We supply hand tools to wafer labs, where staff break wafers, slides and substrates into samples at the bench.
We need a diamond-tipped scribing pen with a pocket clip, to score the piece before it is cleaved.

1. Volume is 20,000 pens a year.
2. It must score silicon wafers 0.3 to 0.8 mm thick, glass slides and alumina, with a hand force of 2 to 10 N. Users hold it anywhere from upright to 45 degrees. Nothing may bend for good at 10 N and 45 degrees.
3. The tip must not shift when it is pushed or pulled along the pen with 50 N.
4. Users must see the score and follow a rule. For the first 7 mm behind the tip, nothing may be thicker than 3.5 mm.
5. It is held like a pencil, in gloves. The grip should be 7 to 10.5 mm thick and the pen at least 130 mm long, so that it rests in the hand. Users want some weight behind the stroke: 45 to 65 g.
6. Laid down, it must not roll on a bench that slopes 10 degrees.
7. It must fit our tray slot, 160 mm long, 15 mm wide and 15 mm high, clip included.
8. The clip must slide onto a 1 mm pocket hem with one hand. On 0.5 mm cloth it must resist a pull of 3 N along the pen. It must open 3 mm where it grips without taking a set, and do so 5,000 times.
9. The pen is used at room temperature and wiped with isopropanol and deionised water. Silicon dust must wipe off its grip. No coating that could flake is allowed within 7 mm of the tip.

**Design reasoning**

**What the hand does to the point**

The worst scoring load is 10 N at 45 degrees, which gives 7.1 N along the pen and 7.1 N across it. The 50 N push and pull test the joints, not the sections. The clip has its own load case: 3 mm of opening, 5,000 times.

At 45 degrees the flank of the point must clear the wafer. A 90 degree cone would lie flat on it. I choose 70 degrees included, which leaves 10 degrees of clearance.

**A body that has weight and stays put**

A round bar needs a knurl for grip, and it rolls until its clip meets the bench. The knurl also holds silicon dust. A hexagon gives three fingers a flat each, and it wipes clean.

The size is 8 mm across flats, or 9.1 mm over the rounded corners. The body is 137 mm long and the point brings the pen to 145 mm.

Weight settles the material. The body holds about 7.0 cm³. In aluminium that is 19 g, far below the 45 g wanted. In steel it is 7.0 × 7.85 = 55 g. I take free-cutting steel 11SMnPb30, because the work is turning, drilling and grooving, and protect it with nickel and chrome.

The front tapers 1:5 on the diameter, down to 4.5 mm, so that the eye can follow the tip.

**Keeping plating away from the tip**

The point could be turned on the end of the body. But then the whole leaded bar would go through the brazing furnace, and its slim end would need plating right beside the stone. So the stone gets its own shank of stainless steel 304, left bare.

The shank is 2.96 mm in diameter and its cone starts 5.9 mm ahead of the nose face. With the stone, the point stands out 8 mm. The stone is a bought single crystal, 1 mm in diameter and 2.7 mm long. It sits 1.8 mm deep in a drilled 1.05 mm socket, and active silver-copper braze fills the gap. The shank's cone continues the stone's 70 degree cone, so no shoulder meets the wafer first.

Two sections matter:
- At the nose, 7.1 N × 8.1 mm on a section modulus of 2.55 mm³ gives 23 MPa, plus 1 MPa of thrust.
- At the socket's rim the wall is 0.125 mm. Counting that ring alone, 7.1 N × 0.93 mm / 0.124 mm³ gives 53 MPa, plus 15 MPa of thrust.

The furnace leaves the shank annealed, with a yield of about 205 MPa, so both hold.

**Fixing the shank without pressing on the diamond**

A collet would make the point quick to change, but its slots and thread collect dust. A press fit would have to be pushed home on the cone round the stone, and would stretch a nose wall of only 0.75 mm. I use a slip fit with retaining compound: a 3 mm reamed hole and 0.04 mm of play.

The hole is reamed 8 mm deep and drilled 8.6 mm deep at 2.8 mm, which gives the reamer room to run out. The shank's 15 degree lead-in ends at 2.4 mm, so it passes the drilled step and stops on the drill's cone. Thrust therefore goes into solid steel. The bond covers π × 2.96 × 7.5 = 70 mm², so 50 N gives 0.7 MPa. I allow 2 MPa for lasting load.

**A clip that springs on from the side**

A closed ring would have to pass the 9.1 mm corners, and would then be loose on anything smaller. A clip held by a screwed tail cap needs a thread and another joint. I turn a groove 3.95 mm wide with a 6.8 mm root, and let an open band snap into it sideways. The groove is 0.6 mm below the flats, the same as the strip, so the band lies flush with them.

The band wraps 125 degrees each way from the arm. Its tips then stand 5.6 mm apart and must open to 6.8 mm, or 0.6 mm a side from where they sit. At 140 degrees this would be 1.2 mm a side. By estimate the 125 degree band already reaches yield at one edge as it goes on, so it cannot be longer.

The arm is a leaf spring, 26.5 mm from root to foot. It narrows from 4 to 2 mm, which spreads the bending. It is formed 7 degrees further down than it sits, so it presses even when empty. I estimate 3.4 N at rest and 1.3 N/mm, which makes 4.1 N on 0.5 mm cloth and 7.3 N at 3 mm. At the root that last load gives 7.3 × 26.5 / 0.24 = 806 MPa. This calls for hardened spring steel, so the clip is made of C67S strip, which yields at about 1,300 MPa once hardened and tempered. C45, quenched and tempered, yields at about 490 MPa and would take a set.

Two ears curled under the arm make a smooth foot. Its front slopes at 30 degrees to lead the hem in.

**Making 20,000 a year**

- **Body:** sawn from 8 mm hexagon bar, so the flats come ready made. The nose is turned, drilled and reamed in one holding, which keeps the point true to it. Then the tail is faced and the groove cut, and the body is polished and plated with the hole plugged.
- **Shank:** turned, drilled and centreless ground. Nothing is cut after brazing.
- **Clip:** stamped in a progressive die from soft strip, with inside bends of 0.9 mm, then hardened, tempered, tumbled, nickel plated and baked at once, to drive out hydrogen that could crack steel this hard. The arm's 7 degrees, and the 1.5 degrees by which each side of the band is closed to grip the groove, are formed in before hardening.
- **Bought:** the lapped diamond, the braze and the retaining compound.

**Order of assembly**

1. Seat the stone in the shank with filler and braze in vacuum.
2. Put compound in the nose hole, push the shank to the bottom with a twist, wipe and cure.
3. Snap the clip into the groove, foot toward the point, centred on a flat.
4. Check length and run-out, then score scrap silicon.

**Check against the brief**

1. Volume: every process suits 20,000 a year, but capacity isn't shown; the suppliers of the stone and the brazing have yet to confirm it.
2. Scoring: to be tested on all three materials. Strength at 10 N and 45 degrees: met, about 68 MPa at most in the shank against 205 MPa.
3. Tip fixed at 50 N: met at the bond, 0.7 MPa. The braze sees about 11 MPa in a pull on the stone itself; to be tested.
4. Slim front: met, 2.96 mm thick at most over 8 mm.
5. Grip, length and weight: met, 8 to 9.1 mm thick from 26 mm behind the tip, 145 mm long and 57 g.
6. Rolling: to be tested. The three flats clear of the clip hold to about 27 degrees. Propped on the side of the clip, the pen holds only to about 10 degrees, with no margin, before it tips toward a clear flat. So before release the clip's back, now 4 mm wide, must be narrowed where the wings fold down, and this angle worked out again.
7. Tray slot: met, 145 mm long and about 12 mm across at the widest, over the clip.
8. Clip:
   - One-handed entry: the ramp opens to more than 1 mm; the feel is to be tested.
   - Pull of 3 N: missed. With a friction of 0.3 on each side, 2 × 0.3 × 4.1 = 2.5 N, about four times the pen's weight. Reaching 3 N takes 0.9 N more preload, or 0.7 mm more spring travel. That would use up the margin at full opening. So before release the arm must be formed further down for the extra 0.9 N, and the band and its groove made wider, to carry 7.3 + 0.9 = 8.2 N at 3 mm. The width has to be worked out, and the life of 5,000 openings estimated afresh. The pull must then be measured on cloth, as 2 × 0.3 × 5.0 = 3.0 N leaves nothing over if the friction is lower. The model doesn't have these changes yet: the arm is not formed further down, and the band and groove are not widened.
   - Opening 3 mm: to be tested. The arm's root sees 806 MPa against about 1,300 MPa, but I estimate that the edge where wing meets arm yields near 3.5 mm.
   - 5,000 openings: to be tested; the estimate is 7,800 in the tightest groove.
9. Cleaning: met, but for a test of the bond. The grip is smooth chrome, and the first 8 mm are diamond, braze and bare stainless steel. Wiping with isopropanol and deionised water doesn't harm the chrome, nickel or stainless steel; the bond is still to be tested in both.

Four weak spots remain. The clip has no key, so a firm twist turns it round the body; if the buyer, still to be asked, can't allow that, the groove and the band need matching flats as a key. The gap between its tips must be gauged after hardening, since snapping it on works the steel to its limit. And a fall can chip the diamond; a new point then means heating the nose to free the bond. The point is also bare in the pocket, where it can prick the wearer. The model has no cap, and whether one must be added is an open question to the buyer.

design.py (build123d, millimetres) builds the pieces and their assembly, and ends with product, the parts list, where each made piece names the folder of its shop programs. Its other words: bodies: what moves as one, the first standing still; joins: how the copies of a body hold; flexible: thin and springy; order: each copy with the way it comes from, and how far; show: about six seconds of the product at work; limbs: a latch, tab or flap that bends as part of its piece; yearly: how many are made in a year; spec: the ratings, loads, sizes and flows of such a product; tolerances: datums, sizes and fits that matter, by piece.

FILE: design.py
from math import acos, cos, degrees, radians, sin, tan

from build123d import *


LENGTH = 145

# Body: x runs from the tail to the nose
BODY_LENGTH = 137
HEX_AF = 8
HEX_R = 0.4  # the bar's corners, as polished
TAIL_D = 7.8  # where the 45 degree chamfer meets the end face
NOSE_D = 4.5
NOSE_TAPER = 1 / 5  # on the diameter
NOSE_BREAK = 0.2
GROOVE_X = 15.8
GROOVE_W, GROOVE_TOL = 3.95, 0.03  # takes the plated band and the start of its blend
GROOVE_D = 6.8  # +-0.03; the band lies flush with the flats
GROOVE_BREAK = 0.4  # on the hexagon's corners
BORE_D, BORE_DEPTH = 3, 8  # reamed to ISO 286 H7
BORE_MOUTH = 3.2
DRILL_D, DRILL_DEPTH, DRILL_ANGLE = 2.8, 8.6, 140

# Shank and diamond
BOND_PLAY = 0.04  # a slip fit in the nose, filled with retaining compound
LEAD_D, LEAD_ANGLE = 2.4, 15
POINT_ANGLE = 70
LAND_D = 1.3  # where the shank's cone ends; the braze fillet that fills this step is left off
STONE_D = 1
SOCKET_D, SOCKET_DEPTH, SOCKET_ANGLE = 1.05, 1.5, 118  # drilled, with room for the braze

# Clip, as it sits on the pen: x runs from its rear edge, z from the pen's axis
STRIP = 0.6
BEND_R = 1.5 * STRIP  # formed soft, then hardened
CLIP_LENGTH = 38.5
CLIP_TOP = 7.1
BAND_W = 3.8  # 0/-0.05
BAND_WRAP = 125  # each wing, from the leaf; longer ones would not spring over the groove's root
BAND_FREE = 1.5  # off the pen each wing stands so many degrees further in: the band grips with 33 N in all
NECK_LEAN = 15
BLEND_R = 4  # from wing to leaf
HEEL, HEEL_DEPTH, HEEL_R = 0.5, 2, 2  # the rounded rear end of the back
LEAF_W, FOOT_W = 4, 2  # at the root, and from the knee on
ROOT_X, KNEE_X = 8, 26
DROOP, SWEEP = 1, 3  # degrees: the leaf falls from root to knee, and rises from there to the tip
LEAF_R = 5  # of these two bends; the slight bow that the preload adds between them is left off
LEAF_FREE = 7  # off the pen the leaf stands so many degrees further down: the foot presses with 3.4 N
FOOT_X = 34.5
FOOT_R = 1.5
END_R = 1
EAR_ANGLE = 165  # the ears are curled under until they all but meet
ENTRY_ANGLE, EXIT_ANGLE = 30, 45
CLIP_LIFT = 3  # at the foot
CLIP_TURN = -60  # centred on the upper rear flat


def cone_length(d, angle):
    """Length of a cone with this base diameter and included angle."""
    return d / 2 / tan(radians(angle / 2))


HEX_AC = HEX_AF / cos(radians(30))
NOSE_LENGTH = (HEX_AC - NOSE_D) / NOSE_TAPER
SHANK_D = BORE_D - BOND_PLAY
SHANK_X = BODY_LENGTH - DRILL_DEPTH - cone_length(DRILL_D - LEAD_D, DRILL_ANGLE)  # on the hole's bottom
STONE_OUT = cone_length(LAND_D, POINT_ANGLE)
STONE_IN = SOCKET_DEPTH + cone_length(SOCKET_D, SOCKET_ANGLE)
STONE_X = LENGTH - STONE_OUT
SHANK_LENGTH = STONE_X - SHANK_X
LEAD_LENGTH = cone_length(SHANK_D - LEAD_D, 2 * LEAD_ANGLE)
POINT_LENGTH = cone_length(SHANK_D - LAND_D, POINT_ANGLE)

CLIP_X = GROOVE_X + (GROOVE_W - BAND_W) / 2
OUTER_R = BEND_R + STRIP
BAND_R = GROOVE_D / 2 + STRIP  # outside
ROOT_Z = CLIP_TOP - STRIP / 2
KNEE_Z = ROOT_Z - (KNEE_X - ROOT_X) * tan(radians(DROOP))

# A wing folds down from the back, leans in as the neck, flares out and curls round the groove
WING_ANGLE = 90 + NECK_LEAN
FOLD_CENTRE = Vector(LEAF_W / 2, CLIP_TOP - OUTER_R).rotate(Axis.Z, NECK_LEAN)  # across and along the neck
FLARE_ANGLE = degrees(acos((FOLD_CENTRE.X + OUTER_R + BEND_R) / (BAND_R + BEND_R)))
NECK_LENGTH = FOLD_CENTRE.Y - (BAND_R + BEND_R) * sin(radians(FLARE_ANGLE))
CURL_ANGLE = BAND_WRAP - WING_ANGLE + FLARE_ANGLE
# Its outline, from WING_VIEW degrees above the side: x, height over the back's edge, corner radius
WING_VIEW = 45
WING = [(HEEL, STRIP, 0), (HEEL, -HEEL, HEEL_R), (0, -HEEL_DEPTH, HEEL_R), (0, -HEX_AC, 0),
        (BAND_W, -HEX_AC, 0), (BAND_W, 0, BLEND_R), (ROOT_X, 0, 0), (ROOT_X, STRIP, 0)]

# An ear is measured from the knee, along and under the leaf's back
FOOT_AT, TIP_AT = FOOT_X - KNEE_X, CLIP_LENGTH - KNEE_X
EAR_DEPTH = KNEE_Z + STRIP / 2 + FOOT_AT * sin(radians(SWEEP)) - HEX_AF / 2  # down to the flat
RAMP_DEPTH = EAR_DEPTH - FOOT_R + FOOT_R / cos(radians(ENTRY_ANGLE + EXIT_ANGLE) / 2)  # where the two ramps meet
EAR = [(FOOT_AT - RAMP_DEPTH / tan(radians(EXIT_ANGLE + SWEEP)), 0, 0), (FOOT_AT, -RAMP_DEPTH, FOOT_R),
       (TIP_AT, (TIP_AT - FOOT_AT) * tan(radians(ENTRY_ANGLE - SWEEP)) - RAMP_DEPTH, END_R), (TIP_AT, 0, 0)]


def make_body():
    with BuildPart() as body:
        with BuildSketch(Plane.YZ) as bar:
            RegularPolygon(HEX_AC / 2, 6)
            fillet(bar.vertices(), HEX_R)
        extrude(amount=BODY_LENGTH)
        # Tail chamfer, nose cone and the groove for the clip
        with BuildSketch() as turned:
            Polygon((0, 0), (BODY_LENGTH, 0), (BODY_LENGTH, NOSE_D / 2), (BODY_LENGTH - NOSE_LENGTH, HEX_AC / 2),
                    ((HEX_AC - TAIL_D) / 2, HEX_AC / 2), (0, TAIL_D / 2), align=None)
            chamfer(turned.vertices().group_by(Axis.X)[-1].sort_by(Axis.Y)[-1], NOSE_BREAK)
            with Locations((GROOVE_X, GROOVE_D / 2)):
                Rectangle(GROOVE_W, HEX_AF, align=Align.MIN, mode=Mode.SUBTRACT)
            chamfer(turned.vertices().group_by(Axis.Y)[-1].sort_by(Axis.X)[1:3], GROOVE_BREAK)
        revolve(axis=Axis.X, mode=Mode.INTERSECT)
        # Drilled and reamed hole for the shank
        with BuildSketch(Plane.XY.shift_origin((BODY_LENGTH, 0, 0))):
            Polygon((0, 0), (0, BORE_MOUTH / 2), ((BORE_D - BORE_MOUTH) / 2, BORE_D / 2),
                    (-BORE_DEPTH, BORE_D / 2), (-BORE_DEPTH, DRILL_D / 2),
                    (-DRILL_DEPTH, DRILL_D / 2), (-DRILL_DEPTH - cone_length(DRILL_D, DRILL_ANGLE), 0), align=None)
        revolve(axis=Axis.X, mode=Mode.SUBTRACT)
    return body.part


def make_shank():
    with BuildPart() as shank:
        with BuildSketch():
            Polygon((0, 0), (SHANK_LENGTH, 0), (SHANK_LENGTH, LAND_D / 2), (SHANK_LENGTH - POINT_LENGTH, SHANK_D / 2),
                    (LEAD_LENGTH, SHANK_D / 2), (0, LEAD_D / 2), align=None)
        revolve(axis=Axis.X)
        # Socket for the stone, which sits in the drill's cone
        with BuildSketch(Plane.XY.shift_origin((SHANK_LENGTH, 0, 0))):
            Polygon((0, 0), (0, SOCKET_D / 2), (-SOCKET_DEPTH, SOCKET_D / 2), (-STONE_IN, 0), align=None)
        revolve(axis=Axis.X, mode=Mode.SUBTRACT)
    return shank.part


def make_diamond():
    with BuildPart() as diamond:
        with BuildSketch():
            Polygon((-STONE_IN, 0), (STONE_OUT, 0), (STONE_OUT - cone_length(STONE_D, POINT_ANGLE), STONE_D / 2),
                    (cone_length(STONE_D, SOCKET_ANGLE) - STONE_IN, STONE_D / 2), align=None)
        revolve(axis=Axis.X)
    return diamond.part


def outline(corners):
    with BuildSketch() as sketch:
        Polygon(*[(x, height) for x, height, _ in corners], align=None)
        for x, height, radius in corners:
            if radius:
                fillet(sketch.vertices().sort_by_distance((x, height, 0))[0], radius)
    return sketch.face()


def flange(corners, width, angle, length, arcs=(), view=0):
    """Folded down by angle from a back of this width, straight for length, then along arcs (radius, angle); cut to corners."""
    with BuildLine() as outside:
        edge = JernArc((width / 2, STRIP / 2), (1, 0), OUTER_R, -angle)
        edge = Line(edge @ 1, edge @ 1 + (edge % 1) * length)
        for radius, turn in arcs:
            edge = JernArc(edge @ 1, edge % 1, radius, turn)
    with BuildPart() as trim:
        with BuildSketch(Location((0, width / 2, STRIP / 2), (90 + view, 0, 0))):
            add(outline(corners))
        extrude(amount=2 * HEX_AF, both=True)
    skin = Shell.extrude(Plane.YZ * outside.wire(), (CLIP_LENGTH, 0, 0)) & trim.part
    return Solid.thicken(Shell(skin.faces()), -STRIP)


def make_clip():
    wing = flange(WING, LEAF_W, WING_ANGLE, NECK_LENGTH, [(BEND_R, FLARE_ANGLE), (BAND_R, -CURL_ANGLE)], WING_VIEW)
    ear = flange(EAR, FOOT_W, EAR_ANGLE, EAR_DEPTH)
    knee = Location((KNEE_X, 0, KNEE_Z), (0, -SWEEP, 0))
    tip = (knee * Location((TIP_AT, 0, 0))).position
    with BuildPart() as clip:
        # Half of the leaf spring
        with BuildSketch(Plane.XZ):
            with BuildLine():
                FilletPolyline((HEEL, ROOT_Z), (ROOT_X, ROOT_Z), (KNEE_X, KNEE_Z), (tip.X, tip.Z), radius=LEAF_R + STRIP / 2)
            trace(line_width=STRIP)
        extrude(amount=LEAF_W / 2, dir=(0, 1, 0))
        # It narrows from root to knee, which spreads the bending along it
        with BuildSketch():
            Polygon((ROOT_X, LEAF_W / 2), (KNEE_X, FOOT_W / 2), (LENGTH, FOOT_W / 2), (LENGTH, LEAF_W / 2), align=None)
        extrude(amount=HEX_AC, mode=Mode.SUBTRACT)
        # A wing of the band and an ear of the foot
        with Locations((0, 0, ROOT_Z)):
            add(wing)
        with Locations(knee):
            add(ear)
        mirror(about=Plane.XZ)
    return clip.part


ON_AXIS = Location((0, 0, HEX_AF / 2))
CLIP_PLACE = ON_AXIS * Location((CLIP_X, 0, 0), (CLIP_TURN, 0, 0))
CLIP_UP = [0, -sin(radians(CLIP_TURN)), cos(radians(CLIP_TURN))]
LEAF_ROOT = list((CLIP_PLACE * Location((ROOT_X, 0, ROOT_Z))).position)
LIFT_ANGLE = round(degrees(CLIP_LIFT / (FOOT_X - ROOT_X)), 1)
APEX = [LENGTH, 0, HEX_AF / 2]

if __name__ == "__main__":
    assembly = Compound(children=[
        ON_AXIS * make_body(),  # Body-1
        ON_AXIS * Location((SHANK_X, 0, 0)) * make_shank(),  # Shank-1
        ON_AXIS * Location((STONE_X, 0, 0)) * make_diamond(),  # Diamond-1
        CLIP_PLACE * make_clip(),  # Clip-1
    ])

product = {
    "name": "Diamond wafer scribing pen",
    "yearly": 20000,
    "pieces": {
        "Body": {"folder": "body", "material": "free-cutting steel 11SMnPb30", "finish": "chrome"},
        "Shank": {"folder": "shank", "material": "stainless steel 304", "finish": "stainless steel"},
        "Diamond": {"bought": "single-crystal diamond scribing tip 1 x 2.7, lapped 70 degree cone", "material": "diamond", "grams": 0.006,
                    "finish": "grey glass"},
        "Clip": {"folder": "clip", "material": "spring steel C67S",
                 "finish": "nickel", "flexible": True},
    },
    "bodies": {"pen": ["Body-1", "Shank-1", "Diamond-1", "Clip-1"]},
    # Active silver-copper braze in vacuum; anaerobic retaining compound; the band springs into its groove
    "joins": [["Diamond-1", "Shank-1", "braze"], ["Shank-1", "Body-1", "glue"], ["Clip-1", "Body-1", "snap"]],
    # The band stays in its groove and the leaf bends. The foot on the flat ends the range at 0; nothing stops it outward
    "limbs": [{"name": "clip lift", "of": "Clip-1", "box": [[ROOT_X, -LEAF_W, 0], [CLIP_LENGTH + 1, LEAF_W, HEX_AC]],
               "at": LEAF_ROOT, "axis": [0, -CLIP_UP[2], CLIP_UP[1]], "range": [0, LIFT_ANGLE]}],
    "order": [
        {"group": "point", "steps": [{"put": ["Shank-1"]}, {"put": ["Diamond-1"], "from": [1, 0, 0], "travel": 5}]},
        {"put": ["Body-1"]},
        {"put": ["@point"], "from": [1, 0, 0], "travel": 15},
        {"put": ["Clip-1"], "from": CLIP_UP, "travel": 12},
    ],
    "show": [{"move": {"clip lift": angle}, "seconds": 1.5} for angle in (LIFT_ANGLE, 0, LIFT_ANGLE / 2, 0)],
    # The groove's front wall is held from its rear wall: tighter, the band jams; wider, the clip tips and loses preload
    "tolerances": {"Body": {"features": [{"at": [GROOVE_X + GROOVE_W, 0, (GROOVE_D + HEX_AF) / 4], "place": GROOVE_TOL}]}},
    "spec": {
        "size": [LENGTH, None, None], "grams": 57, "range_c": [15, 30],
        "mates": [["Diamond-1", "scribing point", APEX, [1, 0, 0]]],  # touches the wafer; the pen has no standard face
        "loads": [{"on": "Diamond-1", "newtons": 10, "way": [-1, 0, 1], "at": APEX},
                  {"on": "Shank-1", "newtons": 50, "way": [-1, 0, 0]},
                  {"on": "Shank-1", "newtons": 50, "way": [1, 0, 0]}],
    },
}
